We've got a robot-fighting team that wants a new 3 lb combat robot. It's an undercutter: a blade that spins flat, close to the floor, and goes for the other robot's wheels. They need three a year, counting spares. Ready to fight it has to weigh in under the class limit of 1,361 g, and it travels in a case compartment of 270 x 200 x 75 mm with the blade on. The whole striking edge should stay within 10 mm of the floor and reach at least 40 mm ahead of the body. I want 100 m/s at the tip and 3.5 m/s across the floor, and it must still drive when it's been flipped. Their packs and chargers are four-cell lithium, so count on 14.8 V under load.

A fight lasts three minutes, on one charge. A hard hit puts about 3,000 N sideways through the weapon for 2 ms, and the weapon has to keep running. The sides get shoved with 200 N, and that mustn't stop a wheel. The arena floor is steel panels with seams up to 2 mm. Event rules: the weapon is locked mechanically until the robot is in the arena, the power can be cut from outside with the covers on, a light shows that it's live, and everything stops when the radio drops out. Between fights one person with hand tools has five minutes to change the pack, and five to change a broken side.

We're a small machining and printing shop. We can't print soft, rubbery plastics, and one fitter builds the whole robot, so keep soldering on the bench and out of the robot.

# The design

## What the brief comes down to

The edge must stay under 10 mm, so the blade hangs below the body and a hit enters far below whatever holds its shaft. That load case, 3,000 N at blade height, sizes the nose. The class limit sizes everything else: I budget 1,350 g. To drive inverted, the wheels must stand above all deck hardware.

## Layout: what was weighed

| Choice | Taken | Alternative | Why it loses |
|---|---|---|---|
| Wheels | two, plus a skid under the blade shaft | four | two more 55 g gearmotors add 110 g; the budget leaves 11 g |
| Weapon drive | motor behind the shaft, with a belt | blade on the motor's 4 mm shaft | a hit only 10 mm from its bearing gives 3,000 × 10 / 6.3 = 4,800 MPa |
| Blade bearings | in the hub, on a fixed shaft | turning shaft, ball bearings in the two nose plates | they would carry 7.1 and 4.1 kN; a 10 x 22 x 6 ball bearing takes 1.27 kN |
| Blade's pulley | smooth drum | toothed | it can't slip, so a hit reaches the motor |
| Side walls | separate guards | one piece with the body | one broken wall scraps the body |

## Getting a blade under 10 mm

The blade is 5 mm wear steel, from 4 to 9 mm above the floor. Its shaft stands 90 mm ahead of the axle and its swing is 80 mm. The belly's nose radius is 33 mm, so the reach is 80 - 33 = 47 mm; a 70 mm swing would give only 37. Length with the tooth forward is 80 + 90 + 68 = 238 mm.

It has one tooth and a counterweight. At 4.3 m/s and 223 rev/s the robot advances 19 mm per turn; two teeth would halve that bite.

## Carrying 3,000 N into a nylon body

The hit acts at 6.5 mm. A needle bearing is centred at 9.5 mm and a ball bearing at 21.5 mm:

- ball: 3,000 × 3 / 12 = 750 N, against 1,270 N static
- needle: 3,750 N, against 10,400 N static

The fixed 10 mm shaft runs up through a lower plate and the nose plate. At the lower plate it sees 3,000 × 22 / 98 = 670 MPa in bending, so it is hardened 42CrMo4. The pull of its M6 bolt comes on top, so hardness and tightening torque must be worked out together before release. The plates react with about 7.1 and 4.1 kN. The lower one takes 7,100 / (10 × 2.7) = 260 MPa in its hole, so it is steel. The nose plate is 4 mm aluminium.

The shaft's head is the skid, a 20° cone. A flat keys the shaft in the nose plate, so the floor can't unscrew it. One M6 bolt clamps bearings, spacers, sleeve and plates, metal on metal. The shaft ends 1 mm below the nose plate's top, so the bolt always clamps the stack and never the shaft's end.

Two 10 mm steel posts, pressed into the body by 0.07 mm, hold the plates apart, and an M5 bolt through each ties them together. A 2 mm rubber pad, squeezed 0.4 mm, takes up the print's scatter in height.

## Spinning it, and letting it slip

The motor turns 1,100 × 14.8 = 16,300 rpm. The belt reduces that by 41.9 / 34.4 = 1.22 to 13,400 rpm, which is 112 m/s at the tooth. At 28 A the blade gets 0.0087 × 28 × 1.22 × 0.95 = 0.28 N m.

The belt needs 0.24 / 0.0172 = 14 N of pull at that peak. It is set to 45 N a strand, and I estimate that the drum slips at three times the motor's torque.

For tension, the motor's disc slides 0.75 mm each way under its eight screws. An M2.5 jack screw pushes the motor aft and stays as its stop. The ring that holds it is 3.5 mm high, which leaves 0.5 mm above and below the thread; disc and nose plate clamp those thin sides.

## Driving either way up

Wheels are 65 mm. The highest deck hardware, the rim screws, ends at 54.5 mm. Inverted, the robot stands on its tyres and the shaft bolt's head.

Each wheel has a 27:1 planetary gearmotor: 2,300 × 14.8 / 27 = 1,260 rpm, or 4.3 m/s. With all the weight on two tyres and a friction of 0.6, a wheel slips at 0.6 × 6.6 N × 0.0325 = 0.13 N m. The motor gives 0.25 rated and 0.50 peak. The gearbox face is screwed to an aluminium plate in a slot of the body, and its barrel is strapped into a cradle.

## Sides that may break

Each guard is a 5.5 mm wall, forked over two lugs. Taken as a beam on its screws, 200 N gives 200 × 78 / 4 / 166 = 23 MPa and about 2.5 mm of bending. The tyre is 4.5 mm away. An opponent's weapon may still break it, so two screws release it.

## Pack, wires and the event's rules

- **Energy:** 15 A for the weapon and 2 × 3 A for the wheels, over three minutes, take 1.05 Ah. The pack holds 1.1 Ah, and five spin-ups at 40 A, with both drives at their limit, would use up the difference. But the weapon doesn't draw 15 A throughout. Ten spin-ups of 2 s at 28 A, 160 s against air drag at an estimated 9 A, and both drives at tyre slip, 1.5 A each, take 0.16 + 0.40 + 0.15 = 0.71 Ah. The full 1.1 Ah needs a high-voltage charge, to 17.4 V: the team must be asked whether its chargers give that, and whether its own packs are within 20 x 68 x 34 mm.
- **Protection:** the pack has its own box, with at least 5.2 mm of wall towards the outside, except at one screw's insert, and 3 mm below, and foam behind and above.
- **Current:** spin-up with both drives at their limit draws 40 A for about two seconds through a plug rated 30 A continuous, 60 A peak. A 40 A fuse sits on the power board.
- **Wires:** 16 AWG for battery and weapon, 20 and 24 AWG for the drive. Board, switch and their leads are soldered on the bench as one harness, all else plugs into it, and no cable crosses a joint. Walls of 1.6 mm keep wires off the gearmotors' turning cans.
- **Rules:** a screw switch lies under an 8.5 mm hole in the lid. A lamp shines through the tail. The receiver has a failsafe. A 4.8 mm pin is to drop through the right flank into the blade arm's slot. The body still blocks it: the round bore ends 7 mm above the belly, and the cut above it clears only the pin's outer half. The bore must run on up through the flank before the body is printed. Its knob, 20 mm wide and 8 mm thick, stops on the deck, 43 mm above the tip, which is then level with the blade's underside. A loose pin would fall out when the robot is carried upside down, and a plain press fit in nylon is either too tight for fingers or soon worn. So a 3 x 1 mm O-ring sits in a 3.4 mm groove, 27.5 mm below the knob: it measures about 5.3 mm across and is squeezed in the body's 5 mm bore. It has only the pin's 9 g to hold. Until the pin is made and proved to hold, the blade stays off and the robot isn't released. It stays in the pit during a fight, so the model shows only its socket.

## Who makes what, three times a year

At this volume only the tyre gets a mould.

| Pieces | Material | Process and what it asks |
|---|---|---|
| Chassis, lids, guards, clamps, wheel cores, switch carrier | PA12 | powder printed; hollows need holes for the powder, the bores of posts and lock pin are reamed |
| Nose plate, motor ring | 6061-T6 | laser cut, drilled, milled, anodised |
| Motor disc, gearmotor mounts | 7075-T6 | laser cut, countersunk |
| Motor pulley | 6061-T6 | milled |
| Blade hub, retainer, wheel hubs | 7075-T6 | turned, then drilled; the blade hub's hexagon is milled |
| Blade | wear steel 450 HB | laser cut; hexagon milled |
| Lower plate | 42CrMo4 | laser cut, reamed |
| Posts, sleeve, spacers | 42CrMo4 | turned |
| Skid nut | 42CrMo4 | turned, hardened, journal ground |
| Bright ring | stainless 304 | laser cut |
| Tyres | natural rubber | moulded round their cores |
| Web pad, battery pads | rubber, foam | cut from sheet |
| Power board | FR4 | etched, soldered on the bench |
| Lock pin, a pit tool | 7075-T6 | turned with its knob and groove; the O-ring is bought |

Motors, bearings, belt, controllers, receiver, pack, switch, plugs and screws are bought.

## Building it and working on it in the pits

1. Inserts and posts go into the body. The weapon motor is built into the nose plate from below, because its wires run under that plate.
2. Nose plate, sleeve, pad and lower plate are bolted together round the body's web.
3. Gearmotors drop into their slots; hubs, wheels and clamps follow.
4. The bench-soldered harness goes in and is plugged up. The failsafe is tested without the blade.
5. The blade unit goes up through both plates from below. Bolt it, then tension the belt.
6. Guards, front lid, pack and hatch close it.

A pack change undoes seven hatch screws, and no wire hangs on the hatch.

## Check against the brief

| Target | Verdict |
|---|---|
| Under 1,361 g | 1,350 g budgeted; parts and wire estimated at 1,300 g; to be weighed |
| 270 x 200 x 75 mm | met: 238 x 181 x 65 |
| Edge within 10 mm of the floor | met: 4 to 9 mm |
| 40 mm reach | met: 47 mm |
| 100 m/s at the tip, 14.8 V | 112 m/s before air drag; to be tested |
| 3.5 m/s, also inverted | 4.3 m/s unloaded; to be tested on the floor |
| 3,000 N hit | bearings hold by calculation; shaft to be worked out with its bolt's pull; blade, hub and body to be tested |
| 200 N shove | by calculation, 2.5 of 4.5 mm used at mid-wall; to be tested |
| Three minutes | 1.05 of 1.1 Ah at rated current, without the extra for spin-ups; 0.71 Ah estimated for a fight with ten of them; to be tested |
| 2 mm seams | slopes reach 2.1 mm on the skid and 2.2 mm on the retainer; to be tested |
| Lock, switch, light | switch and light met; the body has the lock's socket, but its bore must be extended, and its pin is a separate pit tool, still to be made and tested |
| Stop on lost radio | to be tested before the blade goes on |
| Pack and side in five minutes each | seven screws and two screws; to be timed |
| No soft printing, no soldering in the robot | met |

Weak spots still open:

- Nylon breaks where a rubbery body would give. Where the body cracks in the hit test, its walls must be thickened.
- The spinning retainer runs 1.5 mm above the floor and can touch a seam. To clear 2 mm, blade and retainer must rise by more than 0.5 mm; the edge's limit leaves 1 mm.
- The gearmotors' 90 W is for bursts only, as the bay, even with its vents, can't shed that heat for long. At tyre slip I estimate 5 W of loss in each, or 33 K in a fight; to be measured.

design.py (build123d, millimetres) builds the pieces and their assembly, and ends with product, the parts list, where each made piece names the folder of its shop programs. Its other words: bodies: what moves as one, the first standing still; joins: how the copies of a body hold; joints: a tree, each at 0 in the pose drawn; couples: gears, screws, belts and cables; rolls: how it runs on the floor; cables: drawn only; order: each copy with the way it comes from, and how far; show: about six seconds of the product at work; along: threaded on before the wire is fixed; in_place: wound, tied or threaded where it sits; yearly: how many are made in a year; spec: the ratings, loads, sizes and flows of such a product; drives: what moves each axis; tools: tool points with their payload; unit: two parts of one bought reducer or screw; tolerances: datums, sizes and fits that matter, by piece. Part 1 of 2:

FILE: design.py
"""A 3 lb two-wheel undercutter combat robot.

The origin is on the floor under the middle of the wheel axis. The nose points to -x, the left wheel is at -y.
"""

import math

from build123d import *


# Axes and levels
WHEEL_D, TYRE_W, TYRE_Y = 65, 15, 65.5
AXLE_Z = WHEEL_D / 2
SHAFT_X, MOTOR_X = -90, -43.5
BELLY, DECK = 16, 47
BLADE_ANGLE = 131

# Fits and screw holes
PRINT_GAP, PUSH_GAP, LEAD_IN, PRINT_LEAD_IN = 0.3, 0.15, 0.3, 0.6
M2_HOLE, M25_HOLE, M3_HOLE = 2.2, 2.7, 3.4
M2_HEAD, M25_HEAD, M3_HEAD = 4.48, 5.6, 6.72  # ISO 10642 countersinks

# Chassis, outside
NOSE_TOP = (21.3, 38, 19)  # at the deck: nose radius, angle of the flank, blend into the lug
NOSE_FOOT = (33, 30.5, 13)  # the same at the belly
DECK_EDGE_R = 1.5
SIDE_Y, TAIL_X, TAIL_Y, HIP_Y = 63, 68, 32, 67
TAIL_R, HIP_R, POCKET_R = 12, 15, 2
CHEEK_Z, CHEEK_Y, CHEEK_X, CHEEK_WALL, CHEEK_RIB_X, CHEEK_RIB_T = (19, 40), (27, 58), (-80, -21), 6, -48, 3  # hollows that save weight
POWDER_HOLES, POWDER_D = [(-72, 32), (-55, 42), (-40, 34), (-28, 51)], 5
LOCK_AT, LOCK_D, LOCK_LEDGE = (SHAFT_X, 31.5), 5, 23  # the blade's lock pin, a push fit, drops through here into the arm's slot; it is pulled after arming and stays in the pit

# Wheel guards
GUARD_X, GUARD_Y, GUARD_R = 43, 90.5, 12
POCKET_X, POCKET_Y, GUARD_INNER_R = 35.3, 85, 9
EAR_Y, GUARD_Z, LUG_X, LUG_Z = 74, 14, 32.5, (23, 40)
GUARD_SCREW_X, GUARD_SCREW_Y = 39, 78
GUARD_EDGE_R = (1.2, 0.6)  # below, above
SQUARE_NUT, SQUARE_NUT_H, SQUARE_NUT_Z = 5.5, 2.4, 17
CRUSH_D, CRUSH = 1.2, 0.15  # ribs along the floor and both flanks of its slot grip the nut, and keep it in
GUARD_SCREW_Z = DECK - 3

LID_T, LID_X, LID_Y, SCALLOP_R = 2.4, -20, 39, 31
WING_X = -34.5
SEAM = [(30.5, 39), (17.5, 58)]
SEAM_GAP, SEAM_R, LID_EDGE = 0.4, 20, 0.4
LID_SCREWS = [(x, s * y) for x, y in ((-20, 58.7), (12.5, 58.7), (-16, 29.7)) for s in (1, -1)]
HATCH_SCREWS = [(x, s * y) for x, y in ((28, 58.7), (54, 45.3)) for s in (1, -1)] + [(64.2, 0)]
LID_HEAD = 6  # DIN 7991 M3
INSERT_D, INSERT_L, INSERT_HOLE = 4, 5.7, 7.5  # brass, M3
PLASTITE_D, PLASTITE_HEAD, PLASTITE_L, PLASTITE_PILOT = 3, 5.8, 12, 2.5
SWITCH_X, SWITCH_Y, KEY_HOLE_D = 34, -32.5, 8.5
CARRIER_SCREWS = [(35, -10), (35, -46)]

# Nose plate, motor ring and disc
PLATE_T, PLATE_NOSE_R, PLATE_RING_R = 4, 16, 30.5
PLATE_Z = DECK - PLATE_T
BARBS = [(-75, 32), (-74.7, 24.7), (-56, 32.8), (-57, 26)]
BARB_R = 0.8
NOSE_BOLTS = [(-69.5, 17.8), (-69.5, -17.8)]
WELL_D = 37
RING_H, RING_FOOT_D, RING_BEVEL, RING_NOTCH_W = 3.5, 56, 3, 12
DISC_D, DISC_T, DISC_BORE = 50, 2, 11.5
DISC_Z = DECK + RING_H
RIM_PCD, RIM_COUNT, RIM_START = 43.5, 8, 22.5
RIM_SLOT_W, RIM_SLIDE = 3.2, 0.75  # the disc slides this far each way under its screws' heads
JACK_ANGLE, JACK_D, JACK_L, JACK_FLAT_W = 135, 2.5, 8, 7  # this screw pushes the motor aft, to set the belt to 45 N a strand
BASE_PCD, BASE_HOLES, BASE_HEAD = 21.5, 8, 4.7
BRIGHT_D, BRIGHT_T = 19.5, 1
WIRE_WAY_W, WIRE_WAY_H = 10, 3

# Blade, along its arm
BLADE_T, BLADE_Z, SWING_R, WEIGHT_R = 5, 4, 80, 64.5
TOOTH_HALF, NECK, ROOT = 16, (69, 13.7), (10, 17.2)
WEIGHT_ANGLE, SPOKE_ROOT = 119, (0, 19)
WINDOW_R, WINDOW_ANGLE, WINDOW_CORNER = 54.5, 128, 5
SLOT_END, SLOT_CORNER = (53.5, 4.3), 3
SLOT_START, WINDOW_ROOT = (27.5, 5.8), 24  # they balance the blade
BOSS_R, DRIVE_AF, DRIVE_CORNER, DRIVE_PLAY = 22, 25, 3.5, 0.06
BLADE_PCD, BLADE_SCREWS, BLADE_THREAD = 33, 6, 9.5

# Blade hub and its fixed shaft
# A hit of 3000 N puts 3750 N on the needle bearing, which stands in the blade's plane (static rating 10,400 N), and 750 N on the ball bearing above it (1270 N)
BEARING_ID, BEARING_OD, BEARING_W, BEARING_LAND = 10, 22, 6, 13.8  # 6900
NEEDLE_W, NEEDLE_RACE = 13, 14  # NA 4900, of the same bore and outside
SPACER_H, SPACER_D, SHOULDER_D = 2.5, 13, 19.5
SPACER_BORE, OUTER_SPACER_D = BEARING_ID + 0.2, BEARING_OD - 0.2
SKID_H, SKID_D, SKID_FOOT_D, SKID_SLOPE, SKID_RELIEF = 3, 16.5, 5, 20, 0.4
SKID_SHOULDER_D = NEEDLE_RACE - 0.2
SKID_RIM_Z = (SKID_D - SKID_FOOT_D) / 2 * math.tan(math.radians(SKID_SLOPE))
BEARING_Z = SKID_H + NEEDLE_W + SPACER_H
SEAT_TOP = BEARING_Z + BEARING_W
LOWER_Z = SEAT_TOP + SPACER_H
LOWER_T, LOWER_NOSE_R, LOWER_EAR_R = 3, 12, 7
POST_Z = LOWER_Z + LOWER_T
POST_D, POST_BORE, POST_H, POST_PRESS = 10, 5.2, PLATE_Z - POST_Z, 0.07
PILOT_HOLE, PILOT_PLAY, PILOT_SHORT = 7, 0.03, 0.3  # each post is piloted in both plates
WEB_PAD_T, WEB_SQUEEZE, WEB_PAD_ROOM, WEB_PAD_PLAY = 2, 0.4, 1.5, 0.5
WEB_Z = POST_Z + WEB_PAD_T - WEB_SQUEEZE
SLEEVE_D, BRIGHT_BORE = 14, 6.2
JOURNAL_SHORT = 1  # the shaft ends this far under the bright ring, so that its bolt clamps the thinnest stack of bearings and plates
JOURNAL_D, JOURNAL_TOP = BEARING_ID - 0.01, DECK - JOURNAL_SHORT
KEY_FLAT, KEY_L, KEY_PLAY, KEY_BORE, KEY_CORNER = 4.2, 4.5, 0.08, BEARING_ID + 0.02, 1.6  # a flat keys the shaft in the nose plate
KEY_HALF, KEY_BEVEL = 2.3, 20  # the flat's edges are bevelled, to clear the round corners of its hole
SHAFT_BOLT_L, SHAFT_THREAD, SHAFT_DRILLED = 12, 13, 15.5
SEAT_D, SEAT_BAND = BEARING_OD - 0.015, (-0.007, 0.006)  # a press fit, as the outer rings turn under the belt's pull; the ball bearing has C3 play for it
PLATE_SPREAD = 0.4  # hexagon and ledge stop short by this, so that the thinnest plate is still clamped
HUB_FLANGE_D, DRUM_D, DRUM_FLANGE_D, HUB_NECK_D = 44, 38.7, 42, 27
HUB_Z = [BLADE_Z + PLATE_SPREAD, BLADE_Z + BLADE_T, 13.6, 20.6, 22, SEAT_TOP + 1]  # foot, flange, drum, upper flange, neck, top
RETAINER_D, RETAINER_T, RETAINER_RAMP = 44, 2.5, 2  # its rim slopes like the skid, and rides over a 2 mm seam in the floor
RETAINER_RISE = RETAINER_RAMP * math.tan(math.radians(SKID_SLOPE))
RETAINER_BORE, RETAINER_CUP, RETAINER_LEDGE = SKID_D + 1, BEARING_OD + 0.1, SKID_H - PLATE_SPREAD - (BLADE_Z - RETAINER_T)
BAY_R = 23.5

# Weapon motor, 3530 outrunner, and its belt, HTD 3M
MOTOR_D, MOTOR_L, MOTOR_BASE_D, MOTOR_BASE_H, MOTOR_SHAFT = 35, 30, 33, 7.5, 4
BELL_Z, BELL_PCD = DISC_Z - MOTOR_L, 15
PITCH, PULLEY_TEETH, BELT_TEETH = 3, 36, 71
PITCH_LINE, TOOTH_H, TOOTH_R, BELT_BACK, BELT_W, BELT_Z = 0.38, 1.2, 0.85, 1.2, 6, 14.1
PULLEY_D = PITCH * PULLEY_TEETH / math.pi - 2 * PITCH_LINE
PULLEY_BORE = MOTOR_SHAFT + 0.02
PULLEY_H, PULLEY_WEB, PULLEY_CUP, GROOVE_W, GROOVE_H = 8, 4, 26, 2, 1.3

# Wheel drives, by their distance from the middle
GEAR_D, GEAR_L, GEAR_PCD, GEAR_PILOT, GEAR_RATIO = 22, 22, 18, 10, 27
FACE_Y, STATOR_L, BELL_L, SUN_L = 52, 4, 13, 5
STATOR_Y = FACE_Y - GEAR_L - STATOR_L / 2
MOUNT_W, MOUNT_T = 28, 3
AXLE_D, AXLE_FLAT, AXLE_L, COLLAR_L, OUTPUT_DEPTH = 6, 2.5, 25, 4, 12
CLAMP_Y, CLAMP_W, CLAMP_SCREW_X, CLAMP_T, CLAMP_EAR = 42, 9, 15, 2.4, 4
CRADLE_X, CRADLE_Z = CLAMP_SCREW_X + 3.5, AXLE_Z
BARREL_D, WHEEL_FLANGE_D, WHEEL_FLANGE_W, WHEEL_PCD = 9, 20, 5, 15
HUB_END = FACE_Y + AXLE_L + 0.2
BARREL_Z = (FACE_Y + COLLAR_L - TYRE_Y, HUB_END - TYRE_Y)
CORE_D, CORE_GAP, CORE_HOLE = 24, 0.2, 2.9  # its screws' holes are ISO 273 medium, for the print's scatter
RIB_D, RIB_T, RIB_PCD, RIB_HOLE, RIB_HOLES = 40, 4, 31, 5, 6  # the core's rib, through which the tyre is moulded
CAN_GAP, SHROUD_T, SHROUD_END_GAP = 1.2, 1.6, 0.8  # walls keep all wires off the motors' turning cans
SHROUD_X, SHROUD_Y = GEAR_D / 2 + CAN_GAP + SHROUD_T, FACE_Y - GEAR_L - STATOR_L - BELL_L - SHROUD_END_GAP - SHROUD_T
EXIT_Y, EXIT_W, EXIT_Z = 28.5, 2.2, 27.5  # the slot that holds a gearmotor's wires

# Bay and electrics
FLOOR_Z = BELLY + 2.5
BAY = [(-12.5, FACE_Y + MOUNT_T), (45, FACE_Y + MOUNT_T), (61, 33)]
BATTERY, BATTERY_X, BATTERY_Z, BATTERY_GAP = (20, 68, 34), 50.5, 11.5, (0.3, 0.5)  # on edge, behind the switch
BOX_X, BOX_Y = [BATTERY_X + s * (BATTERY[0] / 2 + BATTERY_GAP[0]) for s in (-1, 1)], BATTERY[1] / 2 + BATTERY_GAP[1]
BOX_T, BOX_WEB, NOTCH_Z = 3, 1.2, 30.7  # its walls and floor; the web that stays between pack and plug, and the plug's ledge
PACK_LEAD_X, PACK_SLOT_W = 52.2, 4.5
PAN_X, PAN_Y, PAN_Z = BOX_X[0] - 2 * BOX_T, BOX_Y + 2 * BOX_T, BATTERY_Z - BOX_T
PAD, PAD_Y, PAD_RECESS = (18, 28, 2), 16, 1.2  # two pads above the pack and two behind it, squeezed by 25%
FLOOR_VENT, FLOOR_VENT_Y, WALL_VENT, WALL_VENT_AT, VENT_PITCH = (2.5, 22), 25, (2.5, 11), (23.5, 27.5), 5  # too narrow for a lost screw
SHROUD_VENT_AT = (19, 37)
CARRIER_X, CARRIER_Y, CARRIER_T, CARRIER_R = (30, 39), (-56.5, -6), 5.4, 3
CARRIER_Z = DECK - CARRIER_T
CARRIER_FEET, FOOT_R = [(35.3, -17.5), (35.3, -52.3)], 3.5
SWITCH_BODY, SWITCH_PITCH, SWITCH_THREAD = (8, 17, 7), 12.5, 6
SWITCH_Z = CARRIER_Z - SWITCH_BODY[2]
WEAPON_ESC, DRIVE_ESC, RECEIVER = (16, 30, 7), (24, 17, 6), (18, 12, 4)
WEAPON_ESC_AT, DRIVE_ESC_AT, RECEIVER_AT = (22.3, 22), (-0.3, -2), (38.5, 45.5)
JST, JST_AT, AERIAL_AT = (6, 4.2, 4), [(-5, -2.6), (2, -2.6), (-5, 2.6), (2, 2.6)], (7, 2.5)  # JST ZH plugs on the receiver: supply, weapon, drive, lamp
RECEIVER_PLUGS = [(RECEIVER_AT[0] + x, RECEIVER_AT[1] + y) for x, y in JST_AT]
FLANK_ANGLE = math.degrees(math.atan2(TAIL_X - GUARD_X, HIP_Y - TAIL_Y))
LAMP_Z, LAMP_OUT = 38, 7.5  # in the tail's right flank, this far out from its plug
BOARD_X, BOARD_Y, BOARD_T, BOARD_Z, BOARD_HOLE = (14.3, 35.7), (-37.5, 4), 1.6, 22.5, 2.4
BOARD_TOP = BOARD_Z + BOARD_T
BOARD_SCREWS, BOARD_REST, BOARD_PILOT = [(17.6, -27.5), (17.6, -2.3), (32.7, -2.7)], (32.7, -34.6), 1.9
CLIP, CLIP_Y = (6, 3, 9.5), -41  # grips the battery's return where it leaves the board

HEAVY, MEDIUM, LIGHT, FINE = 2.8, 1.8, 1.3, 1  # silicone wire, 16, 20, 24 and 28 AWG

# Plugs: width, thickness, length of the shell, of the other half's grip and of its tongue, pitch of the poles
XT60, XT30, MR30 = (15.5, 8.1, 16, 8, 7.5, 7.2), (10.2, 5.2, 10, 6, 5.8, 5), (12.5, 5, 10, 10, 5.8, 3.5)  # AMASS
SHELL_T = 0.7
# Where the halves of each pair meet; all hang on their leads, and lift out to be parted
BATTERY_PAIR = (34.7, 22, 38.8)
SUPPLY_PAIRS = [(24.9, 16, 34.5), (22.8, -23.5, 34)]  # weapon, drive
PHASE_Z = PLATE_Z + 1.4
PHASE_PAIRS = [(3.5, 1.75, 30), (3.5, 0, 40.3), (23.7, 24, PHASE_Z)]  # right gearmotor, left gearmotor, weapon
PADS = {  # each connection's hole size, and the places of plus and minus
    "inlet": (2.4, (31.4, SWITCH_Y + 3), (26.4, -33)),
    "weapon": (2, (28, 0), (23, 0)),
    "drive": (1.2, (SUPPLY_PAIRS[1][0], -35.2), (18.3, -35.2)),
    "receiver": (0.8, (16.3, 2.4), (18.8, 2.4)),
}

ON_FACE = (Align.CENTER, Align.CENTER, Align.MIN)
UNDER_FACE = (Align.CENTER, Align.CENTER, Align.MAX)


def polar(radius, angle, centre=(0, 0)):
    return (centre[0] + radius * math.cos(math.radians(angle)), centre[1] + radius * math.sin(math.radians(angle)))


def circle_of(pcd, count, start=0, centre=(0, 0)):
    return [polar(pcd / 2, start + 360 * k / count, centre) for k in range(count)]


def at(places, z, flipped=False):
    return [Location((x, y, z), (180 * flipped, 0, 0)) for x, y in places]


def led_in_hole(d, lead_in=LEAD_IN, depth=None):
    """A hole with a chamfered mouth, at the builder's current places."""
    CounterSinkHole(d / 2, d / 2 + lead_in, depth, counter_sink_angle=90)


def both_sides(points):
    """A closed outline from its half at +y."""
    return list(points) + [(x, -y) for x, y in reversed(points)]


def corners(sketch, points, near=1.0):
    """The sketch's corners at these points, on both sides of the middle."""
    return [v for v in sketch.vertices() if any(math.hypot(v.X - x, abs(v.Y) - abs(y)) < near for x, y in points)]


def half_section(points):
    """The section of a turned piece, from (radius, z) corners."""
    with BuildSketch(Plane.XZ) as section:
        Polygon(*points, align=None)
    return section.sketch


RIM_HOLES = circle_of(RIM_PCD, RIM_COUNT, RIM_START)
KEY_CUT = both_sides([polar(JOURNAL_D / 2, 90 + KEY_BEVEL, (KEY_FLAT, KEY_HALF)), (KEY_FLAT, KEY_HALF)])  # bevel, flat, bevel
BLADE_HOLES = circle_of(BLADE_PCD, BLADE_SCREWS, 30)
BELL_HOLES = circle_of(BELL_PCD, 4, 45)
GEAR_HOLES = circle_of(GEAR_PCD, 4, 45)
WHEEL_HOLES = circle_of(WHEEL_PCD, 3, 90)
GUARD_SCREWS = [(sx * GUARD_SCREW_X, sy * GUARD_SCREW_Y) for sy in (1, -1) for sx in (1, -1)]
CLAMP_SCREWS = [(sx * CLAMP_SCREW_X, sy * CLAMP_Y) for sy in (1, -1) for sx in (1, -1)]
SWITCH_SCREWS = [(SWITCH_X, SWITCH_Y + s * SWITCH_PITCH / 2) for s in (1, -1)]
ON_JACK = Rot(Z=JACK_ANGLE) * Pos(Z=RING_H / 2) * Rot(Y=90)  # z runs outward along the jack screw
ON_LAMP = Pos(*polar(LAMP_OUT, FLANK_ANGLE, RECEIVER_PLUGS[3]), LAMP_Z) * Rot(Z=FLANK_ANGLE) * Rot(Y=90)


# Outlines that several pieces share


def prow_outline(radius, flank, blend):
    """The nose and its flanks, back to the wheel pockets."""
    touch = polar(radius, 90 + flank, (SHAFT_X, 0))
    knee = (-GUARD_X, touch[1] + (-GUARD_X - touch[0]) * math.tan(math.radians(flank)))
    with BuildSketch() as outline:
        with BuildLine():
            ThreePointArc(touch, (SHAFT_X - radius, 0), (touch[0], -touch[1]))
            for side in (1, -1):
                FilletPolyline(*[(x, side * y) for x, y in (touch, knee, (-GUARD_X, EAR_Y))], radius=blend)
            Polyline(*both_sides([(-GUARD_X, EAR_Y), (-POCKET_X, EAR_Y)]))
        make_face()
    return outline.sketch


def cheek_outline(z):
    """A level of the hollow behind the right flank."""
    def flank(x):
        foot, top = (r / math.cos(math.radians(angle)) + (x - SHAFT_X) * math.tan(math.radians(angle)) for r, angle, _ in (NOSE_FOOT, NOSE_TOP))
        return (x, foot + (top - foot) * (z - BELLY) / (DECK - BELLY) - CHEEK_WALL)

    with BuildSketch(Plane.XY.offset(z)) as outline:
        Polygon((CHEEK_X[0], CHEEK_Y[0]), (CHEEK_X[1], CHEEK_Y[0]), (CHEEK_X[1], CHEEK_Y[1]), flank(-GUARD_X), flank(CHEEK_X[0]), align=None)
    return outline.sketch


def hull_outline():
    """The body behind the prow: wheel pockets, rear lugs and tail."""
    with BuildSketch() as outline:
        Polygon(*both_sides([(TAIL_X, TAIL_Y), (GUARD_X, HIP_Y), (GUARD_X, EAR_Y), (POCKET_X, EAR_Y), (POCKET_X, SIDE_Y), (-POCKET_X, SIDE_Y), (-POCKET_X, HIP_Y), (-POCKET_X - 1, HIP_Y)]), align=None)
        fillet(corners(outline, [(TAIL_X, TAIL_Y)]), TAIL_R)
        fillet(corners(outline, [(GUARD_X, HIP_Y)]), HIP_R)
        fillet(corners(outline, [(POCKET_X, SIDE_Y), (-POCKET_X, SIDE_Y)]), POCKET_R)
    return outline.sketch


def guard_outline(start, end):
    """The right guard's U in plan, between two distances from the middle."""
    with BuildSketch() as outline:
        RectangleRounded(2 * GUARD_X, 2 * GUARD_Y, GUARD_R)
        RectangleRounded(2 * POCKET_X, 2 * POCKET_Y, GUARD_INNER_R, mode=Mode.SUBTRACT)
        with Locations((0, start)):
            Rectangle(3 * GUARD_X, end - start, align=(Align.CENTER, Align.MIN), mode=Mode.INTERSECT)
    return outline.sketch


def barbed_outline():
    """The nose plate's arrowhead."""
    touch = polar(PLATE_NOSE_R, 90 + NOSE_TOP[1], (SHAFT_X, 0))
    with BuildSketch() as outline:
        with BuildLine():
            ThreePointArc(touch, (SHAFT_X - PLATE_NOSE_R, 0), (touch[0], -touch[1]))
            Polyline(*both_sides([touch, *BARBS]))
        make_face()
        with Locations((MOTOR_X, 0)):
            Circle(PLATE_RING_R)
        fillet(corners(outline, BARBS, 2), BARB_R)
    return outline.sketch


def lower_outline():
    with BuildSketch() as outline:
        Polygon(*both_sides([(NOSE_BOLTS[0][0] + LOWER_EAR_R, NOSE_BOLTS[0][1] + 2 * LOWER_EAR_R), (SHAFT_X - LOWER_NOSE_R, LOWER_NOSE_R / 2)]), align=None)
        fillet(outline.vertices(), LOWER_EAR_R)
    return outline.sketch


def drive_outline(across):
    """The hexagon by which the hub drives the blade."""
    with BuildSketch() as outline:
        RegularPolygon(across / 2, 6, major_radius=False)
        fillet(outline.vertices(), DRIVE_CORNER)
    return outline.sketch


def key_outline():
    """The nose plate's hole for the shaft's flatted end."""
    with BuildSketch() as outline:
        Circle(KEY_BORE / 2)
        with Locations((KEY_FLAT + KEY_PLAY, 0)):
            Rectangle(KEY_BORE, KEY_BORE, align=(Align.MIN, Align.CENTER), mode=Mode.SUBTRACT)
        fillet([v for v in outline.vertices() if abs(v.Y) > 1], KEY_CORNER)
    return outline.sketch


def lid_outline():
    """Front lid and battery hatch together."""
    hip = (GUARD_X + (HIP_Y - SIDE_Y) * (TAIL_X - GUARD_X) / (HIP_Y - TAIL_Y), SIDE_Y)
    with BuildSketch() as outline:
        Polygon(*both_sides([(TAIL_X, TAIL_Y), hip, (WING_X, SIDE_Y), (LID_X, LID_Y)]), align=None)
        fillet(corners(outline, [(TAIL_X, TAIL_Y), (LID_X, LID_Y)]), TAIL_R)
        fillet(corners(outline, [hip]), 4)
        fillet(corners(outline, [(WING_X, SIDE_Y)]), 2.5)
        with Locations((MOTOR_X, 0)):
            Circle(SCALLOP_R, mode=Mode.SUBTRACT)
    return outline.sketch


def behind_seam(shift):
    with BuildSketch() as outline:
        Polygon(*both_sides([(TAIL_X + 1, GUARD_Y), (SEAM[-1][0] + shift, GUARD_Y), *[(x + shift, y) for x, y in SEAM[::-1]]]), align=None)
        fillet(corners(outline, SEAM[:1]), SEAM_R + shift)
    return outline.sketch


# Frame


def make_chassis():
    height = DECK - BELLY
    with BuildPart() as chassis:
        # Flared prow, hull and the four guard lugs
        loft([Pos(Z=BELLY) * prow_outline(*NOSE_FOOT), Pos(Z=DECK) * prow_outline(*NOSE_TOP)], ruled=True)
        fillet([e for e in chassis.edges().group_by(Axis.Z)[-1] if e.center().X < -GUARD_X + 0.01], DECK_EDGE_R)
        extrude(Pos(Z=BELLY) * hull_outline(), height, dir=(0, 0, 1))
        with BuildSketch(Plane.XY.offset(LUG_Z[0] + PRINT_GAP)):
            add(guard_outline(EAR_Y, POCKET_Y - PRINT_GAP))
            Rectangle(2 * LUG_X, 2 * GUARD_Y, mode=Mode.SUBTRACT)
            mirror(about=Plane.XZ)
        extrude(amount=LUG_Z[1] - LUG_Z[0] - PRINT_GAP)
        with Locations(*at(GUARD_SCREWS, DECK)):
            Hole(M3_HOLE / 2, height)

        # The battery's pan under the tail
        with BuildSketch(Plane.XY.offset(PAN_Z)):
            add(hull_outline())
            with Locations((PAN_X, 0)):
                Rectangle(TAIL_X, 2 * PAN_Y, align=(Align.MIN, Align.CENTER), mode=Mode.INTERSECT)
        extrude(amount=BELLY - PAN_Z)
        chamfer(chassis.edges().group_by(Axis.Z)[0], BOX_T)

        # Barbed seat of the nose plate
        with BuildSketch(Plane.XY.offset(PLATE_Z)):
            add(barbed_outline())
            offset(amount=PUSH_GAP)
        extrude(amount=PLATE_T, mode=Mode.SUBTRACT)

        # Hollow cheeks, each with a rib and holes for the powder
        with BuildPart(mode=Mode.SUBTRACT):
            loft([cheek_outline(z) for z in CHEEK_Z], ruled=True)
            with Locations((CHEEK_RIB_X, 0, BELLY)):
                Box(CHEEK_RIB_T, 2 * EAR_Y, height, align=ON_FACE, mode=Mode.SUBTRACT)
            with Locations(*at(POWDER_HOLES, BELLY)):
                Cylinder(POWDER_D / 2, CHEEK_Z[0] - BELLY, align=ON_FACE)
            mirror(about=Plane.XZ)

        # The lock pin's socket in the right flank
        with Locations((*LOCK_AT, LOCK_LEDGE)):
            Hole(LOCK_D / 2, height)
            Box(LOCK_D, 2 * LOCK_D, height, align=(Align.CENTER, Align.MIN, Align.MIN), mode=Mode.SUBTRACT)

        # Belt bay, lower plate's seat, motor well and bores of the sleeve and posts
        with BuildSketch(Plane.XY.offset(BELLY)):
            SlotCenterPoint(((SHAFT_X + MOTOR_X) / 2, 0), (MOTOR_X, 0), 2 * BAY_R)
        extrude(amount=LOWER_Z - BELLY, mode=Mode.SUBTRACT)
        with BuildSketch(Plane.XY.offset(BELLY)):
            add(lower_outline())
            offset(amount=PUSH_GAP)
            with Locations((MOTOR_X, 0)):
                Rectangle(WELL_D, 2 * LOWER_NOSE_R, align=(Align.MAX, Align.CENTER))
        extrude(amount=WEB_Z - BELLY, mode=Mode.SUBTRACT)
        with Locations((MOTOR_X, 0, DECK)):
            CounterBoreHole(WELL_D / 2 + 0.5, RIM_PCD / 2 + 2, PLATE_T + 1.2, height)
        for places, d in (([(SHAFT_X, 0)], SLEEVE_D + 2 * PRINT_GAP), (NOSE_BOLTS, POST_D - POST_PRESS)):
            with Locations(*at(places, WEB_Z, True)):
                led_in_hole(d, PRINT_LEAD_IN, height)
        with Locations((MOTOR_X, 0, PLATE_Z - 1)):
            Box(-MOTOR_X, WIRE_WAY_W, PLATE_T + 1, align=(Align.MIN, Align.CENTER, Align.MIN), mode=Mode.SUBTRACT)

        # Bay, round the screw bosses, the battery's box, the carrier's foot and the motors' shrouds
        with BuildSketch(Plane.XY.offset(FLOOR_Z)):
            Polygon(*both_sides(BAY[::-1]), align=None)
            with Locations(*HATCH_SCREWS[2:4]):
                Circle(INSERT_D + 0.3, mode=Mode.SUBTRACT)
            with Locations((BOX_X[0] - BOX_T, 0)):
                Rectangle(TAIL_X, 2 * (BOX_Y + BOX_T), align=(Align.MIN, Align.CENTER), mode=Mode.SUBTRACT)
            with Locations(CARRIER_FEET[0]):
                Circle(FOOT_R, mode=Mode.SUBTRACT)
            with GridLocations(0, SHROUD_Y + CLAMP_Y, 1, 2):
                Rectangle(2 * SHROUD_X, CLAMP_Y - SHROUD_Y, mode=Mode.SUBTRACT)
            with GridLocations(0, SHROUD_Y + SHROUD_T + CLAMP_Y, 1, 2):
                Rectangle(2 * (SHROUD_X - SHROUD_T), CLAMP_Y - SHROUD_Y - SHROUD_T)
        extrude(amount=height, mode=Mode.SUBTRACT)

        # The battery's box, with the recesses of its pads, the ledge for its plug and the slot for its leads
        with BuildSketch(Plane.XY.offset(BATTERY_Z)):
            with Locations((BATTERY_X, 0)):
                RectangleRounded(BOX_X[1] - BOX_X[0], 2 * BOX_Y, 2)
        extrude(amount=DECK - BATTERY_Z, mode=Mode.SUBTRACT)
        with Locations((BOX_X[1], 0, BATTERY_Z + BATTERY[2] / 2)), GridLocations(0, 2 * PAD_Y, 1, 2):
            Box(2 * PAD_RECESS, PAD[0] + 2 * PRINT_GAP, PAD[1] + 2 * PRINT_GAP, mode=Mode.SUBTRACT)
        with Locations((BOX_X[0] - BOX_WEB, CARRIER_Y[1], NOTCH_Z)):
            Box(BOX_T, BOX_Y + BOX_T - CARRIER_Y[1], height, align=(Align.MAX, Align.MIN, Align.MIN), mode=Mode.SUBTRACT)
        with Locations((PACK_LEAD_X, BOX_Y + BOX_T, NOTCH_Z)):
            Box(PACK_SLOT_W, 2 * BOX_T, height, align=(Align.CENTER, Align.MAX, Align.MIN), mode=Mode.SUBTRACT)

        # The switch carrier's outer foot and its seat, and room for the switch
        with Locations((CARRIER_FEET[1][0], CARRIER_FEET[1][1] + FOOT_R, CARRIER_Z)):
            Box(2 * FOOT_R, 2 * FOOT_R, SWITCH_BODY[2], align=(Align.CENTER, Align.MAX, Align.MAX))
        with Locations((sum(CARRIER_X) / 2, sum(CARRIER_Y) / 2, CARRIER_Z)):
            Box(CARRIER_X[1] - CARRIER_X[0] + 2 * PRINT_GAP, CARRIER_Y[1] - CARRIER_Y[0] + 2 * PRINT_GAP, height, align=ON_FACE, mode=Mode.SUBTRACT)
        with Locations((SWITCH_X, SWITCH_Y, SWITCH_Z - PRINT_GAP)):
            Box(SWITCH_BODY[0] + 2 * PRINT_GAP, SWITCH_BODY[1] + 2 * PRINT_GAP, height, align=ON_FACE, mode=Mode.SUBTRACT)
        with Locations(*at(CARRIER_FEET, CARRIER_Z)):
            Hole(PLASTITE_PILOT / 2, PLASTITE_L - CARRIER_T + 1.5)

        # The board's bosses and the wire clip
        with Locations(*at([*BOARD_SCREWS, BOARD_REST], FLOOR_Z)):
            Cylinder(2.6, BOARD_Z - FLOOR_Z, align=ON_FACE)
        with Locations(*at(BOARD_SCREWS, BOARD_Z)):
            Hole(BOARD_PILOT / 2, 5.5)
        with Locations((PADS["inlet"][2][0], CLIP_Y, FLOOR_Z)):
            Box(*CLIP, align=ON_FACE)
        with Locations((PADS["inlet"][2][0], CLIP_Y, BOARD_TOP)):
            Box(HEAVY, *CLIP[1:], align=ON_FACE, mode=Mode.SUBTRACT)

        # Gearmotor cradles, slots for their mounts and wires, and notches for their shafts
        for side in (1, -1):
            with Locations((0, side * (FACE_Y + MOUNT_T - 3), FLOOR_Z)):
                Box(MOUNT_W + 6, 6, DECK - FLOOR_Z, align=ON_FACE)
            with Locations((0, side * CLAMP_Y, FLOOR_Z)):
                Box(2 * CRADLE_X, CLAMP_W, CRADLE_Z - FLOOR_Z, align=ON_FACE)
            with Locations((0, side * CLAMP_Y, CRADLE_Z)):
                Box(2 * (CRADLE_X + 0.4), CLAMP_W + 0.8, height, align=ON_FACE, mode=Mode.SUBTRACT)
            with Locations((0, side * (FACE_Y + (MOUNT_T - PRINT_GAP) / 2), FLOOR_Z)):
                Box(MOUNT_W + 2 * PRINT_GAP, MOUNT_T + PRINT_GAP, height, align=ON_FACE, mode=Mode.SUBTRACT)
            with Locations((0, side * (FACE_Y - 2.5), FLOOR_Z)):
                Box(GEAR_D + 1, 5, height, align=ON_FACE, mode=Mode.SUBTRACT)
            with Locations((0, side * CLAMP_Y, AXLE_Z)):
                Cylinder(GEAR_D / 2, CLAMP_W + 1, rotation=(90, 0, 0), mode=Mode.SUBTRACT)
            with Locations((SHROUD_X, side * EXIT_Y, EXIT_Z)):
                Box(3 * SHROUD_T, EXIT_W, height, align=ON_FACE, mode=Mode.SUBTRACT)
            with BuildSketch(Plane.XZ.offset(-side * SIDE_Y)):
                with Locations((0, DECK)):
                    SlotCenterToCenter(2 * (DECK - AXLE_Z), BARREL_D + 2, rotation=90)
            extrude(amount=SIDE_Y - FACE_Y, both=True, mode=Mode.SUBTRACT)
        with Locations(*at(CLAMP_SCREWS, CRADLE_Z)):
            Hole(PLASTITE_PILOT / 2, PLASTITE_L)

        # Vents: air comes in under the gearmotors, passes their shrouds and leaves behind the wheels
        with BuildSketch(Plane.XY.offset(BELLY)):
            with GridLocations(VENT_PITCH, 2 * FLOOR_VENT_Y, 4, 2):
                SlotOverall(*FLOOR_VENT[::-1], rotation=90)
        extrude(amount=FLOOR_Z - BELLY, mode=Mode.SUBTRACT)
        with Locations(*[(SHROUD_X, side * SHROUD_VENT_AT[0], SHROUD_VENT_AT[1]) for side in (1, -1)]), GridLocations(0, VENT_PITCH, 1, 3):
            Box(3 * SHROUD_T, *WALL_VENT, mode=Mode.SUBTRACT)
        with Locations((WALL_VENT_AT[0], 0, WALL_VENT_AT[1])), GridLocations(VENT_PITCH, SIDE_Y + BAY[0][1], 3, 2):
            Box(WALL_VENT[0], SIDE_Y - BAY[0][1], WALL_VENT[1], mode=Mode.SUBTRACT)

        # Holes of the lid screws' inserts
        with Locations(*at(LID_SCREWS + HATCH_SCREWS, DECK)):
            Hole(INSERT_D / 2, INSERT_HOLE)

        # The lamp's hole in the tail
        with Locations(ON_LAMP):
            Cylinder(3.2 / 2, LAMP_OUT, align=ON_FACE, mode=Mode.SUBTRACT)
            Cylinder(4.2 / 2, 2, mode=Mode.SUBTRACT)
    return chassis.part


def lid_half(shift, mode):
    """The plate before or behind the seam. The hole for the switch's key lies across the seam."""
    with BuildPart() as lid:
        extrude(lid_outline(), LID_T, dir=(0, 0, 1))
        chamfer(lid.edges().group_by(Axis.Z)[-1], LID_EDGE)
        extrude(behind_seam(shift), LID_T, dir=(0, 0, 1), mode=mode)
        with Locations((SWITCH_X, SWITCH_Y)):
            Hole(KEY_HOLE_D / 2)
    return lid.part


def make_front_lid():
    with BuildPart() as lid:
        add(lid_half(-SEAM_GAP / 2, Mode.SUBTRACT))
        with Locations(*at(LID_SCREWS, LID_T)):
            CounterSinkHole(M3_HOLE / 2, LID_HEAD / 2, counter_sink_angle=90)
    return lid.part


def make_battery_hatch():
    with BuildPart() as hatch:
        add(lid_half(SEAM_GAP / 2, Mode.INTERSECT))
        with Locations(Pos(Z=LID_T)):
            with Locations(*HATCH_SCREWS):
                CounterSinkHole(M3_HOLE / 2, LID_HEAD / 2, counter_sink_angle=90)
            with Locations(*CARRIER_SCREWS):
                CounterSinkHole(M25_HOLE / 2, M25_HEAD / 2, counter_sink_angle=90)
    return hatch.part


def make_wheel_guard():
    height, slot_z = DECK - GUARD_Z, SQUARE_NUT_Z - GUARD_Z - PRINT_GAP
    with BuildPart() as guard:
        with BuildSketch():
            RectangleRounded(2 * GUARD_X, 2 * GUARD_Y, GUARD_R)
        extrude(amount=height)
        for end, radius in zip((0, -1), GUARD_EDGE_R):
            fillet(guard.edges().group_by(Axis.Z)[end], radius)
        extrude(guard_outline(EAR_Y + PRINT_GAP, GUARD_Y + 1), height, dir=(0, 0, 1), mode=Mode.INTERSECT)
        with Locations(*at([(GUARD_X, POCKET_Y), (-GUARD_X, POCKET_Y)], LUG_Z[0] - GUARD_Z)):
            Box(2 * (GUARD_X - LUG_X + PRINT_GAP), POCKET_Y, LUG_Z[1] - LUG_Z[0], align=(Align.CENTER, Align.MAX, Align.MIN), mode=Mode.SUBTRACT)
        with Locations(*at(GUARD_SCREWS[:2], height)):
            CounterBoreHole(M3_HOLE / 2, 5.8 / 2, DECK - GUARD_SCREW_Z)
        for x, y in GUARD_SCREWS[:2]:
            with Locations((x + math.copysign(SQUARE_NUT / 2, x), y, slot_z)):
                Box(2 * SQUARE_NUT + PRINT_GAP, SQUARE_NUT + PRINT_GAP, SQUARE_NUT_H + PRINT_GAP, align=ON_FACE, mode=Mode.SUBTRACT)
            with Locations((x, y, slot_z + PRINT_GAP + CRUSH - CRUSH_D / 2)), GridLocations(0, M3_HOLE + CRUSH_D, 1, 2):
                Cylinder(CRUSH_D / 2, SQUARE_NUT - 1, rotation=(0, 90, 0))
            with Locations((x, y, slot_z + PRINT_GAP + SQUARE_NUT_H / 2)), GridLocations(0, SQUARE_NUT + CRUSH_D - 2 * CRUSH, 1, 2):
                Cylinder(CRUSH_D / 2, SQUARE_NUT - 1, rotation=(0, 90, 0))
    return guard.part


# Nose


def make_nose_plate():
    with BuildPart() as plate:
        extrude(barbed_outline(), PLATE_T, dir=(0, 0, 1))
        extrude(Pos(SHAFT_X, 0) * key_outline(), PLATE_T, dir=(0, 0, 1), mode=Mode.SUBTRACT)
        chamfer(plate.faces().sort_by(Axis.Z)[0].inner_wires()[0].edges(), LEAD_IN)
        with Locations(*at(NOSE_BOLTS, 0, True)):
            led_in_hole(PILOT_HOLE)
        with Locations((MOTOR_X, 0)):
            Hole(WELL_D / 2)
            with Locations(*RIM_HOLES):
                Hole(3 / 2)
            Box(2 * PLATE_RING_R, WIRE_WAY_W, WIRE_WAY_H, align=(Align.MIN, Align.CENTER, Align.MIN), mode=Mode.SUBTRACT)  # way of the phase wires
    return plate.part


def make_lower_plate():
    with BuildPart() as plate:
        extrude(lower_outline(), LOWER_T, dir=(0, 0, 1))
        with Locations((SHAFT_X, 0, LOWER_T)):
            led_in_hole(BEARING_ID)
        with Locations(*at(NOSE_BOLTS, LOWER_T)):
            led_in_hole(PILOT_HOLE)
    return plate.part


def make_web_pad():
    """Rubber of 50 Shore A between the lower plate and the chassis. The sleeve locates it; it ends at the posts, so that its bulge stays off the motor's can."""
    post_x, post_y = NOSE_BOLTS[0]
    with BuildPart() as pad:
        with BuildSketch() as outline:
            add(lower_outline())
            offset(amount=-WEB_PAD_ROOM)
            with Locations((post_x, 0)):
                Rectangle(-SHAFT_X, 2 * post_y, align=(Align.MAX, Align.CENTER), mode=Mode.INTERSECT)
            with Locations(*NOSE_BOLTS):
                Circle(POST_D / 2 + WEB_PAD_ROOM, mode=Mode.SUBTRACT)
            fillet([v for v in outline.vertices() if v.X > SHAFT_X], 1)
            with Locations((SHAFT_X, 0)):
                Circle(SLEEVE_D / 2 + WEB_PAD_PLAY, mode=Mode.SUBTRACT)
        extrude(amount=WEB_PAD_T)
    return pad.part


def tube(outer, bore, height, edge=LEAD_IN):
    with BuildPart() as ring:
        Cylinder(outer / 2, height, align=ON_FACE)
        if edge:
            chamfer(ring.edges().filter_by(GeomType.CIRCLE), edge)
        Hole(bore / 2)
    return ring.part


def make_post():
    """z = 0 is the lower shoulder."""
    with BuildPart() as post:
        Cylinder((PILOT_HOLE - PILOT_PLAY) / 2, LOWER_T - PILOT_SHORT, align=UNDER_FACE)
        Cylinder((PILOT_HOLE - PILOT_PLAY) / 2, POST_H + PLATE_T - PILOT_SHORT, align=ON_FACE)
        rims = post.edges().filter_by(GeomType.CIRCLE).sort_by(Axis.Z)
        chamfer([rims[0], rims[-1]], LEAD_IN)
        Cylinder(POST_D / 2, POST_H, align=ON_FACE)
        Hole(POST_BORE / 2)
    return post.part


def make_bright_ring():
    return tube(BRIGHT_D, BRIGHT_BORE, BRIGHT_T, 0)


def make_inner_spacer():
    return tube(SPACER_D, SPACER_BORE, SPACER_H, 0)


def make_outer_spacer():
    return tube(OUTER_SPACER_D, SHOULDER_D, SPACER_H, 0)


def make_shaft_sleeve():
    """Holds the two plates apart round the shaft."""
    return tube(SLEEVE_D, SPACER_BORE, POST_H)


def make_skid_nut():
    """A long sleeve nut: its shank is the blade's fixed shaft, and its head carries the bearings and slides on the floor."""
    shoulder, relief = SKID_SHOULDER_D / 2, SKID_H - SKID_RELIEF
    with BuildPart() as nut:
        revolve(half_section([
            (0, 0), (SKID_FOOT_D / 2, 0), (SKID_D / 2, SKID_RIM_Z), (SKID_D / 2, relief), (shoulder, relief), (shoulder, SKID_H), (JOURNAL_D / 2, SKID_H),
            (JOURNAL_D / 2, JOURNAL_TOP - LEAD_IN), (JOURNAL_D / 2 - LEAD_IN, JOURNAL_TOP), (0, JOURNAL_TOP)]), Axis.Z)
        with BuildSketch(Plane.XY.offset(JOURNAL_TOP)):
            Polygon(*KEY_CUT, (JOURNAL_D, 0), align=None)
        extrude(amount=KEY_L, dir=(0, 0, -1), mode=Mode.SUBTRACT)
        with Locations(Pos(Z=JOURNAL_TOP)):
            CounterBoreHole(5 / 2, 6 / 2, SHAFT_THREAD, SHAFT_DRILLED)
    return nut.part


# Blade


def blade_outline():
    tooth = (math.sqrt(SWING_R**2 - TOOTH_HALF**2), TOOTH_HALF)
    heel = polar(WEIGHT_R, WEIGHT_ANGLE)
    with BuildSketch() as outline:
        with BuildLine():
            ThreePointArc(tooth, (SWING_R, 0), (tooth[0], -tooth[1]))
            ThreePointArc(heel, (-WEIGHT_R, 0), (heel[0], -heel[1]))
            for side in (1, -1):
                Polyline(*[(x, side * y) for x, y in (tooth, NECK, ROOT, SPOKE_ROOT, heel)])
        make_face()
        Circle(BOSS_R)
        fillet(corners(outline, [NECK]), 20)
        fillet([v for v in outline.vertices() if abs(math.hypot(v.X, v.Y) - BOSS_R) < 0.01 and abs(v.Y) > 1], 8)
        fillet(corners(outline, [tooth, heel]), 0.6)

        # Window of the counterweight
        with BuildSketch(mode=Mode.SUBTRACT) as window:
            Circle(WINDOW_R)
            Circle(WINDOW_ROOT, mode=Mode.SUBTRACT)
            Polygon((0, 0), *both_sides([polar(2 * WEIGHT_R, WINDOW_ANGLE)]), align=None, mode=Mode.INTERSECT)
            fillet(window.vertices(), WINDOW_CORNER)

        # Slot of the arm
        with BuildSketch(mode=Mode.SUBTRACT) as slot:
            Polygon(*both_sides([SLOT_END, SLOT_START]), align=None)
            fillet(slot.vertices(), SLOT_CORNER)
    return outline.sketch


def make_blade():
    with BuildPart() as blade:
        extrude(blade_outline(), BLADE_T, dir=(0, 0, 1))
        extrude(drive_outline(DRIVE_AF), BLADE_T, dir=(0, 0, 1), mode=Mode.SUBTRACT)
        with Locations(*BLADE_HOLES):
            Hole(M3_HOLE / 2)
    return blade.part


def make_blade_hub():
    foot, flange, drum, upper, neck, top = HUB_Z
    with BuildPart() as hub:
        revolve(half_section([
            (SEAT_D / 2 + LEAD_IN, foot), (DRUM_D / 2, foot), (DRUM_D / 2, flange), (HUB_FLANGE_D / 2, flange), (HUB_FLANGE_D / 2, drum), (DRUM_D / 2, drum),
            (DRUM_D / 2, upper), (DRUM_FLANGE_D / 2, upper), (DRUM_FLANGE_D / 2, neck), (HUB_NECK_D / 2, neck), (HUB_NECK_D / 2, top),
            (SHOULDER_D / 2, top), (SHOULDER_D / 2, SEAT_TOP), (SEAT_D / 2, SEAT_TOP), (SEAT_D / 2, foot + LEAD_IN)]), Axis.Z)
        with BuildSketch(Plane.XY.offset(foot)):
            Circle(HUB_FLANGE_D / 2)
            add(drive_outline(DRIVE_AF - DRIVE_PLAY), mode=Mode.SUBTRACT)
        extrude(amount=flange - foot, mode=Mode.SUBTRACT)
        chamfer(hub.faces().sort_by(Axis.Z)[0].outer_wire().edges(), LEAD_IN)
        with Locations(*at(BLADE_HOLES, flange, True)):
            CounterBoreHole(2.5 / 2, 3 / 2, BLADE_THREAD)
    return hub.part


def make_blade_retainer():
    """Clamps the blade; its ledge keeps the bearings in the hub, and shields the needles."""
    with BuildPart() as retainer:
        revolve(half_section([
            (RETAINER_BORE / 2, 0), (RETAINER_D / 2 - RETAINER_RAMP, 0), (RETAINER_D / 2, RETAINER_RISE), (RETAINER_D / 2, RETAINER_T), (RETAINER_CUP / 2 + LEAD_IN, RETAINER_T),
            (RETAINER_CUP / 2, RETAINER_T - LEAD_IN), (RETAINER_CUP / 2, RETAINER_LEDGE), (RETAINER_BORE / 2, RETAINER_LEDGE)]), Axis.Z)
        with Locations(*at(BLADE_HOLES, 0, True)):
            CounterSinkHole(M3_HOLE / 2, M3_HEAD / 2, counter_sink_angle=90)
    return retainer.part


# Weapon motor


def ring_outline():
    with BuildSketch() as outline:
        Circle(RING_FOOT_D / 2)
        with Locations(*[(x - MOTOR_X, y) for x, y in NOSE_BOLTS]):
            Circle(10.6 / 2, mode=Mode.SUBTRACT)  # clears the nose washers
        with Locations((DISC_D / 2 - 0.5, 0)):
            Rectangle(RING_H + 1, RING_NOTCH_W, align=(Align.MIN, Align.CENTER), mode=Mode.SUBTRACT)
        with PolarLocations(DISC_D / 2, 1, JACK_ANGLE):
            Rectangle(RING_H + 1, JACK_FLAT_W, align=(Align.MIN, Align.CENTER), mode=Mode.SUBTRACT)  # the jack screw's flat
    return outline.sketch


def make_motor_ring():
    """Metal, so that the rim screws stay tight and the motor's heat reaches the nose plate."""
    with BuildPart() as ring:
        Cylinder(RING_FOOT_D / 2, RING_H, align=ON_FACE)
        chamfer(ring.edges().sort_by(Axis.Z)[-1], RING_BEVEL)
        extrude(ring_outline(), RING_H, dir=(0, 0, 1), mode=Mode.INTERSECT)
        Hole(WELL_D / 2)
        with Locations(*RIM_HOLES):
            Hole(M3_HOLE / 2)
        with Locations(ON_JACK):
            Cylinder(JACK_D / 2, RING_FOOT_D, align=ON_FACE, mode=Mode.SUBTRACT)
    return ring.part


def disc_outline():
    with BuildSketch() as outline:
        Circle(DISC_D / 2)
        Circle(DISC_BORE / 2, mode=Mode.SUBTRACT)
        with Locations(*RIM_HOLES):
            SlotCenterToCenter(2 * RIM_SLIDE, RIM_SLOT_W, mode=Mode.SUBTRACT)
    return outline.sketch


def make_motor_disc():
    with BuildPart() as disc:
        extrude(disc_outline(), DISC_T, dir=(0, 0, 1))
        with Locations(Pos(Z=DISC_T)), PolarLocations(BASE_PCD / 2, BASE_HOLES):
            CounterSinkHole(M25_HOLE / 2, BASE_HEAD / 2, counter_sink_angle=90)
    return disc.part

def make_weapon_stator():
    """Base, bearing tube and wound twelve-tooth stack; z = 0 is the mounting face."""
    with BuildPart() as stator:
        Cylinder(MOTOR_BASE_D / 2, MOTOR_BASE_H, align=UNDER_FACE)
        Cylinder(9, MOTOR_L - 7, align=UNDER_FACE)
        with Locations(Pos(Z=-MOTOR_BASE_H - 2)), PolarLocations(11, 12):
            Box(6, 3.6, 12, align=UNDER_FACE)
        CounterBoreHole((MOTOR_SHAFT + 0.1) / 2, 9 / 2, 1)
        with PolarLocations(BASE_PCD / 2, 4, 45):
            Hole(2.5 / 2, 5.5)
    return stator.part


def make_weapon_rotor():
    """Can with 14 magnets, end bell, shaft and circlip."""
    with BuildPart() as rotor:
        with Locations(Pos(Z=-MOTOR_L)):
            Cylinder(MOTOR_D / 2, MOTOR_L - MOTOR_BASE_H - 0.5, align=ON_FACE)
        with Locations(Pos(Z=-MOTOR_L + 6)):
            Cylinder(MOTOR_D / 2 - 1.2, MOTOR_L, align=ON_FACE, mode=Mode.SUBTRACT)
        with Locations(Pos(Z=-MOTOR_BASE_H - 2)), PolarLocations(MOTOR_D / 2 - 2, 14):
            Box(2.2, 5, 12, align=UNDER_FACE)
        with Locations(Pos(Z=0.8)):
            Cylinder(MOTOR_SHAFT / 2, MOTOR_L + PULLEY_WEB + 0.8, align=UNDER_FACE)
        with Locations(Pos(Z=-0.9)):
            Cylinder(3.5, 0.6, align=ON_FACE)
        with Locations(Pos(Z=-MOTOR_L)), Locations(*BELL_HOLES):
            Cylinder(2.5 / 2, 5, align=ON_FACE, mode=Mode.SUBTRACT)
    return rotor.part


def make_motor_pulley():
    """36 teeth, HTD 3M."""
    with BuildPart() as pulley:
        with BuildSketch():
            Circle(PULLEY_D / 2)
            with PolarLocations(PULLEY_D / 2, PULLEY_TEETH):
                SlotOverall(2 * GROOVE_H, GROOVE_W, mode=Mode.SUBTRACT)
        extrude(amount=PULLEY_H)
        Cylinder(PULLEY_CUP / 2, PULLEY_H - PULLEY_WEB, align=ON_FACE, mode=Mode.SUBTRACT)
        with Locations(Pos(Z=PULLEY_H)):
            led_in_hole(PULLEY_BORE)
        with Locations(*BELL_HOLES):
            Hole(M25_HOLE / 2)
    return pulley.part


def make_belt():
    """Its teeth mesh with the motor pulley, and ride on the hub's smooth drum."""
    small, large, span = PULLEY_D / 2, DRUM_D / 2 + TOOTH_H, MOTOR_X - SHAFT_X
    wrap = 90 - math.degrees(math.asin((large - small) / span))

    def loop(grow):
        a, b = polar(small + grow, wrap), polar(large + grow, wrap, (-span, 0))
        with BuildLine() as line:
            ThreePointArc((a[0], -a[1]), (small + grow, 0), a)
            Line(a, b)
            ThreePointArc(b, (-span - large - grow, 0), (b[0], -b[1]))
            Line((b[0], -b[1]), (a[0], -a[1]))
        return line.wire()

    cords = loop(PITCH_LINE)
    first = cords.param_at_point((small + PITCH_LINE, 0, 0))
    places = [cords.position_at((first + k / BELT_TEETH) % 1) for k in range(BELT_TEETH)]
    roots = loop(TOOTH_R - TOOTH_H)
    with BuildPart() as belt:
        with BuildSketch():
            add(Face(loop(BELT_BACK), [loop(0)]))
            with Locations(*[roots.closest_points(p)[0] for p in places]):
                Circle(TOOTH_R)
        extrude(amount=BELT_W, dir=(0, 0, 1))
    return belt.part


# Wheel drives: z runs outward along the axle, and -y is up. On the gearmotor, z = 0 is its face


def make_gearmotor_case():
    """Planetary gearbox with the motor's base and stator."""
    with BuildPart() as case:
        Cylinder(GEAR_D / 2, GEAR_L, align=UNDER_FACE)
        Cylinder(GEAR_D / 2 - 1, GEAR_L + STATOR_L, align=UNDER_FACE)
        Cylinder(8, GEAR_L + STATOR_L + BELL_L - 3, align=UNDER_FACE)
        with Locations(*GEAR_HOLES):
            Hole(2 / 2, 5)
        Cylinder((GEAR_PILOT - 0.05) / 2, MOUNT_T - 1, align=ON_FACE)
        with Locations(Pos(Z=-OUTPUT_DEPTH - SUN_L - 0.5)):
            Cylinder((AXLE_D + 0.1) / 2, GEAR_L, align=ON_FACE, mode=Mode.SUBTRACT)
        Hole(2.1 / 2)
    return case.part


def make_gearmotor_rotor():
    end = -GEAR_L - STATOR_L - BELL_L
    with BuildPart() as rotor:
        with Locations(Pos(Z=end)):
            Cylinder(GEAR_D / 2, BELL_L - 0.5, align=ON_FACE)
        chamfer(rotor.edges().sort_by(Axis.Z)[0], 1)
        with Locations(Pos(Z=end + 2.5)):
            Cylinder(8.5, BELL_L, align=ON_FACE, mode=Mode.SUBTRACT)
            Cylinder(2 / 2, -end - OUTPUT_DEPTH - SUN_L, align=ON_FACE)
        with Locations(Pos(Z=-OUTPUT_DEPTH - 0.1)):
            Cylinder(5.5 / 2, SUN_L, align=UNDER_FACE)  # sun gear
    return rotor.part


def make_gearmotor_shaft():
    with BuildPart() as shaft:
        with Locations(Pos(Z=AXLE_L)):
            Cylinder((AXLE_D - 0.02) / 2, AXLE_L + OUTPUT_DEPTH - 0.1, align=UNDER_FACE)
        chamfer(shaft.edges().sort_by(Axis.Z)[-1], LEAD_IN)
        with Locations(Pos(Z=COLLAR_L)):
            Cylinder(4, 1.9, align=UNDER_FACE)
        with Locations((0, -AXLE_FLAT, COLLAR_L + 2)):
            Box(AXLE_D, 1, AXLE_L, align=(Align.CENTER, Align.MAX, Align.MIN), mode=Mode.SUBTRACT)
        with Locations(Pos(Z=AXLE_L)):
            Hole(3 / 2, 7)
    return shaft.part


def make_gearmotor_mount():
    with BuildPart() as mount:
        with BuildSketch():
            RectangleRounded(MOUNT_W, MOUNT_W, 1.5)
        extrude(amount=MOUNT_T)
        with Locations(*at([(0, 0)], 0, True)):
            led_in_hole(GEAR_PILOT)
        with Locations(*at(GEAR_HOLES, MOUNT_T)):
            CounterSinkHole(M2_HOLE / 2, M2_HEAD / 2, counter_sink_angle=90)
    return mount.part


def make_gearmotor_clamp():
    """A strap over the gearbox; its ears stand clear of the cradle, so that the screws squeeze."""
    with BuildPart() as clamp:
        with BuildSketch(Plane.XZ):
            Circle(GEAR_D / 2 + CLAMP_T)
            Rectangle(2 * CRADLE_X, CLAMP_EAR, align=(Align.CENTER, Align.MIN))
            Circle(GEAR_D / 2, mode=Mode.SUBTRACT)
            with Locations((0, 0.5)):
                Rectangle(3 * CRADLE_X, GEAR_D, align=(Align.CENTER, Align.MAX), mode=Mode.SUBTRACT)
        extrude(amount=CLAMP_W / 2, both=True)
        with Locations((CLAMP_SCREW_X, 0, CLAMP_EAR), (-CLAMP_SCREW_X, 0, CLAMP_EAR)):
            Cylinder(PLASTITE_HEAD / 2 + 0.3, GEAR_D, align=ON_FACE, mode=Mode.SUBTRACT)
            CounterSinkHole(M3_HOLE / 2, PLASTITE_HEAD / 2, counter_sink_angle=90)
    return clamp.part


def make_wheel_hub():
    """z = 0 is the flange's inner face."""
    with BuildPart() as hub:
        with Locations(Pos(Z=BARREL_Z[0])):
            Cylinder(BARREL_D / 2, BARREL_Z[1] - BARREL_Z[0], align=ON_FACE)
        chamfer(hub.edges().filter_by(GeomType.CIRCLE), LEAD_IN)
        Cylinder(WHEEL_FLANGE_D / 2, WHEEL_FLANGE_W, align=ON_FACE)
        with Locations(*at([(0, 0)], BARREL_Z[0], True)):
            led_in_hole(AXLE_D)
        with Locations(*WHEEL_HOLES):
            Hole(2.5 / 2)
        with Locations(Location((0, 0, WHEEL_FLANGE_W / 2), (90, 0, 0))):
            Cylinder(3 / 2, WHEEL_FLANGE_D, align=ON_FACE, mode=Mode.SUBTRACT)
    return hub.part


def core_body():
    """The core's barrel and pierced rib, round which the tyre is moulded."""
    with BuildPart() as body:
        Cylinder(CORE_D / 2, TYRE_W, align=ON_FACE)
        with BuildSketch(Plane.XY.offset(TYRE_W / 2)):
            Circle(RIB_D / 2)
            with PolarLocations(RIB_PCD / 2, RIB_HOLES):
                Circle(RIB_HOLE / 2, mode=Mode.SUBTRACT)
        extrude(amount=RIB_T / 2, both=True)
    return body.part


def make_wheel_core():
    """Both sides are alike, so the wheel goes on either way round."""
    with BuildPart() as core:
        add(core_body())
        for z, flipped in ((WHEEL_FLANGE_W, True), (TYRE_W - WHEEL_FLANGE_W, False)):
            with Locations(*at([(0, 0)], z, flipped)):
                Cylinder(WHEEL_FLANGE_D / 2 + CORE_GAP, WHEEL_FLANGE_W, align=ON_FACE, mode=Mode.SUBTRACT)
                led_in_hole(BARREL_D + 2 * CORE_GAP)
        with Locations(*WHEEL_HOLES):
            Hole(CORE_HOLE / 2)
    return core.part


def make_tyre():
    with BuildPart() as tyre:
        Cylinder(WHEEL_D / 2, TYRE_W, align=ON_FACE)
        add(core_body(), mode=Mode.SUBTRACT)
    return tyre.part


# Electrics


def make_power_board():
    with BuildPart() as board:
        with BuildSketch() as outline:
            with Locations((sum(BOARD_X) / 2, sum(BOARD_Y) / 2)):
                Rectangle(BOARD_X[1] - BOARD_X[0], BOARD_Y[1] - BOARD_Y[0])
            with Locations(CARRIER_FEET[0]):
                Circle(FOOT_R + 0.5, mode=Mode.SUBTRACT)
            fillet([v for v in outline.vertices() if v.X > BOARD_X[1] - 0.1 or v.X < BOARD_X[0] + 0.1], 1)
        extrude(amount=BOARD_T)
        with Locations(*BOARD_SCREWS):
            Hole(BOARD_HOLE / 2)
        for hole, *places in PADS.values():
            with Locations(*places):
                Hole(hole / 2)
    return board.part


def keyed_section(wide, thick):
    """A plug's section across x, with two corners cut so that it goes in one way only."""
    with BuildSketch(Plane.YZ) as section:
        Rectangle(wide, thick)
        chamfer(section.vertices().group_by(Axis.X)[0], thick / 4)
    return section.sketch


def shell_half(wide, thick, shell, grip, tongue, pitch):
    """The half of a pair that the other enters; they meet at x = 0."""
    with BuildPart() as half:
        extrude(keyed_section(wide, thick), shell, dir=(1, 0, 0))
        extrude(keyed_section(wide - 2 * SHELL_T, thick - 2 * SHELL_T), tongue + 0.2, dir=(1, 0, 0), mode=Mode.SUBTRACT)
    return half.part


def tongue_half(wide, thick, shell, grip, tongue, pitch):
    with BuildPart() as half:
        extrude(keyed_section(wide, thick), grip, dir=(-1, 0, 0))
        extrude(keyed_section(wide - 2 * SHELL_T + 0.04, thick - 2 * SHELL_T + 0.04), tongue, dir=(1, 0, 0))
    return half.part


def make_battery_socket():
    return shell_half(*XT60)
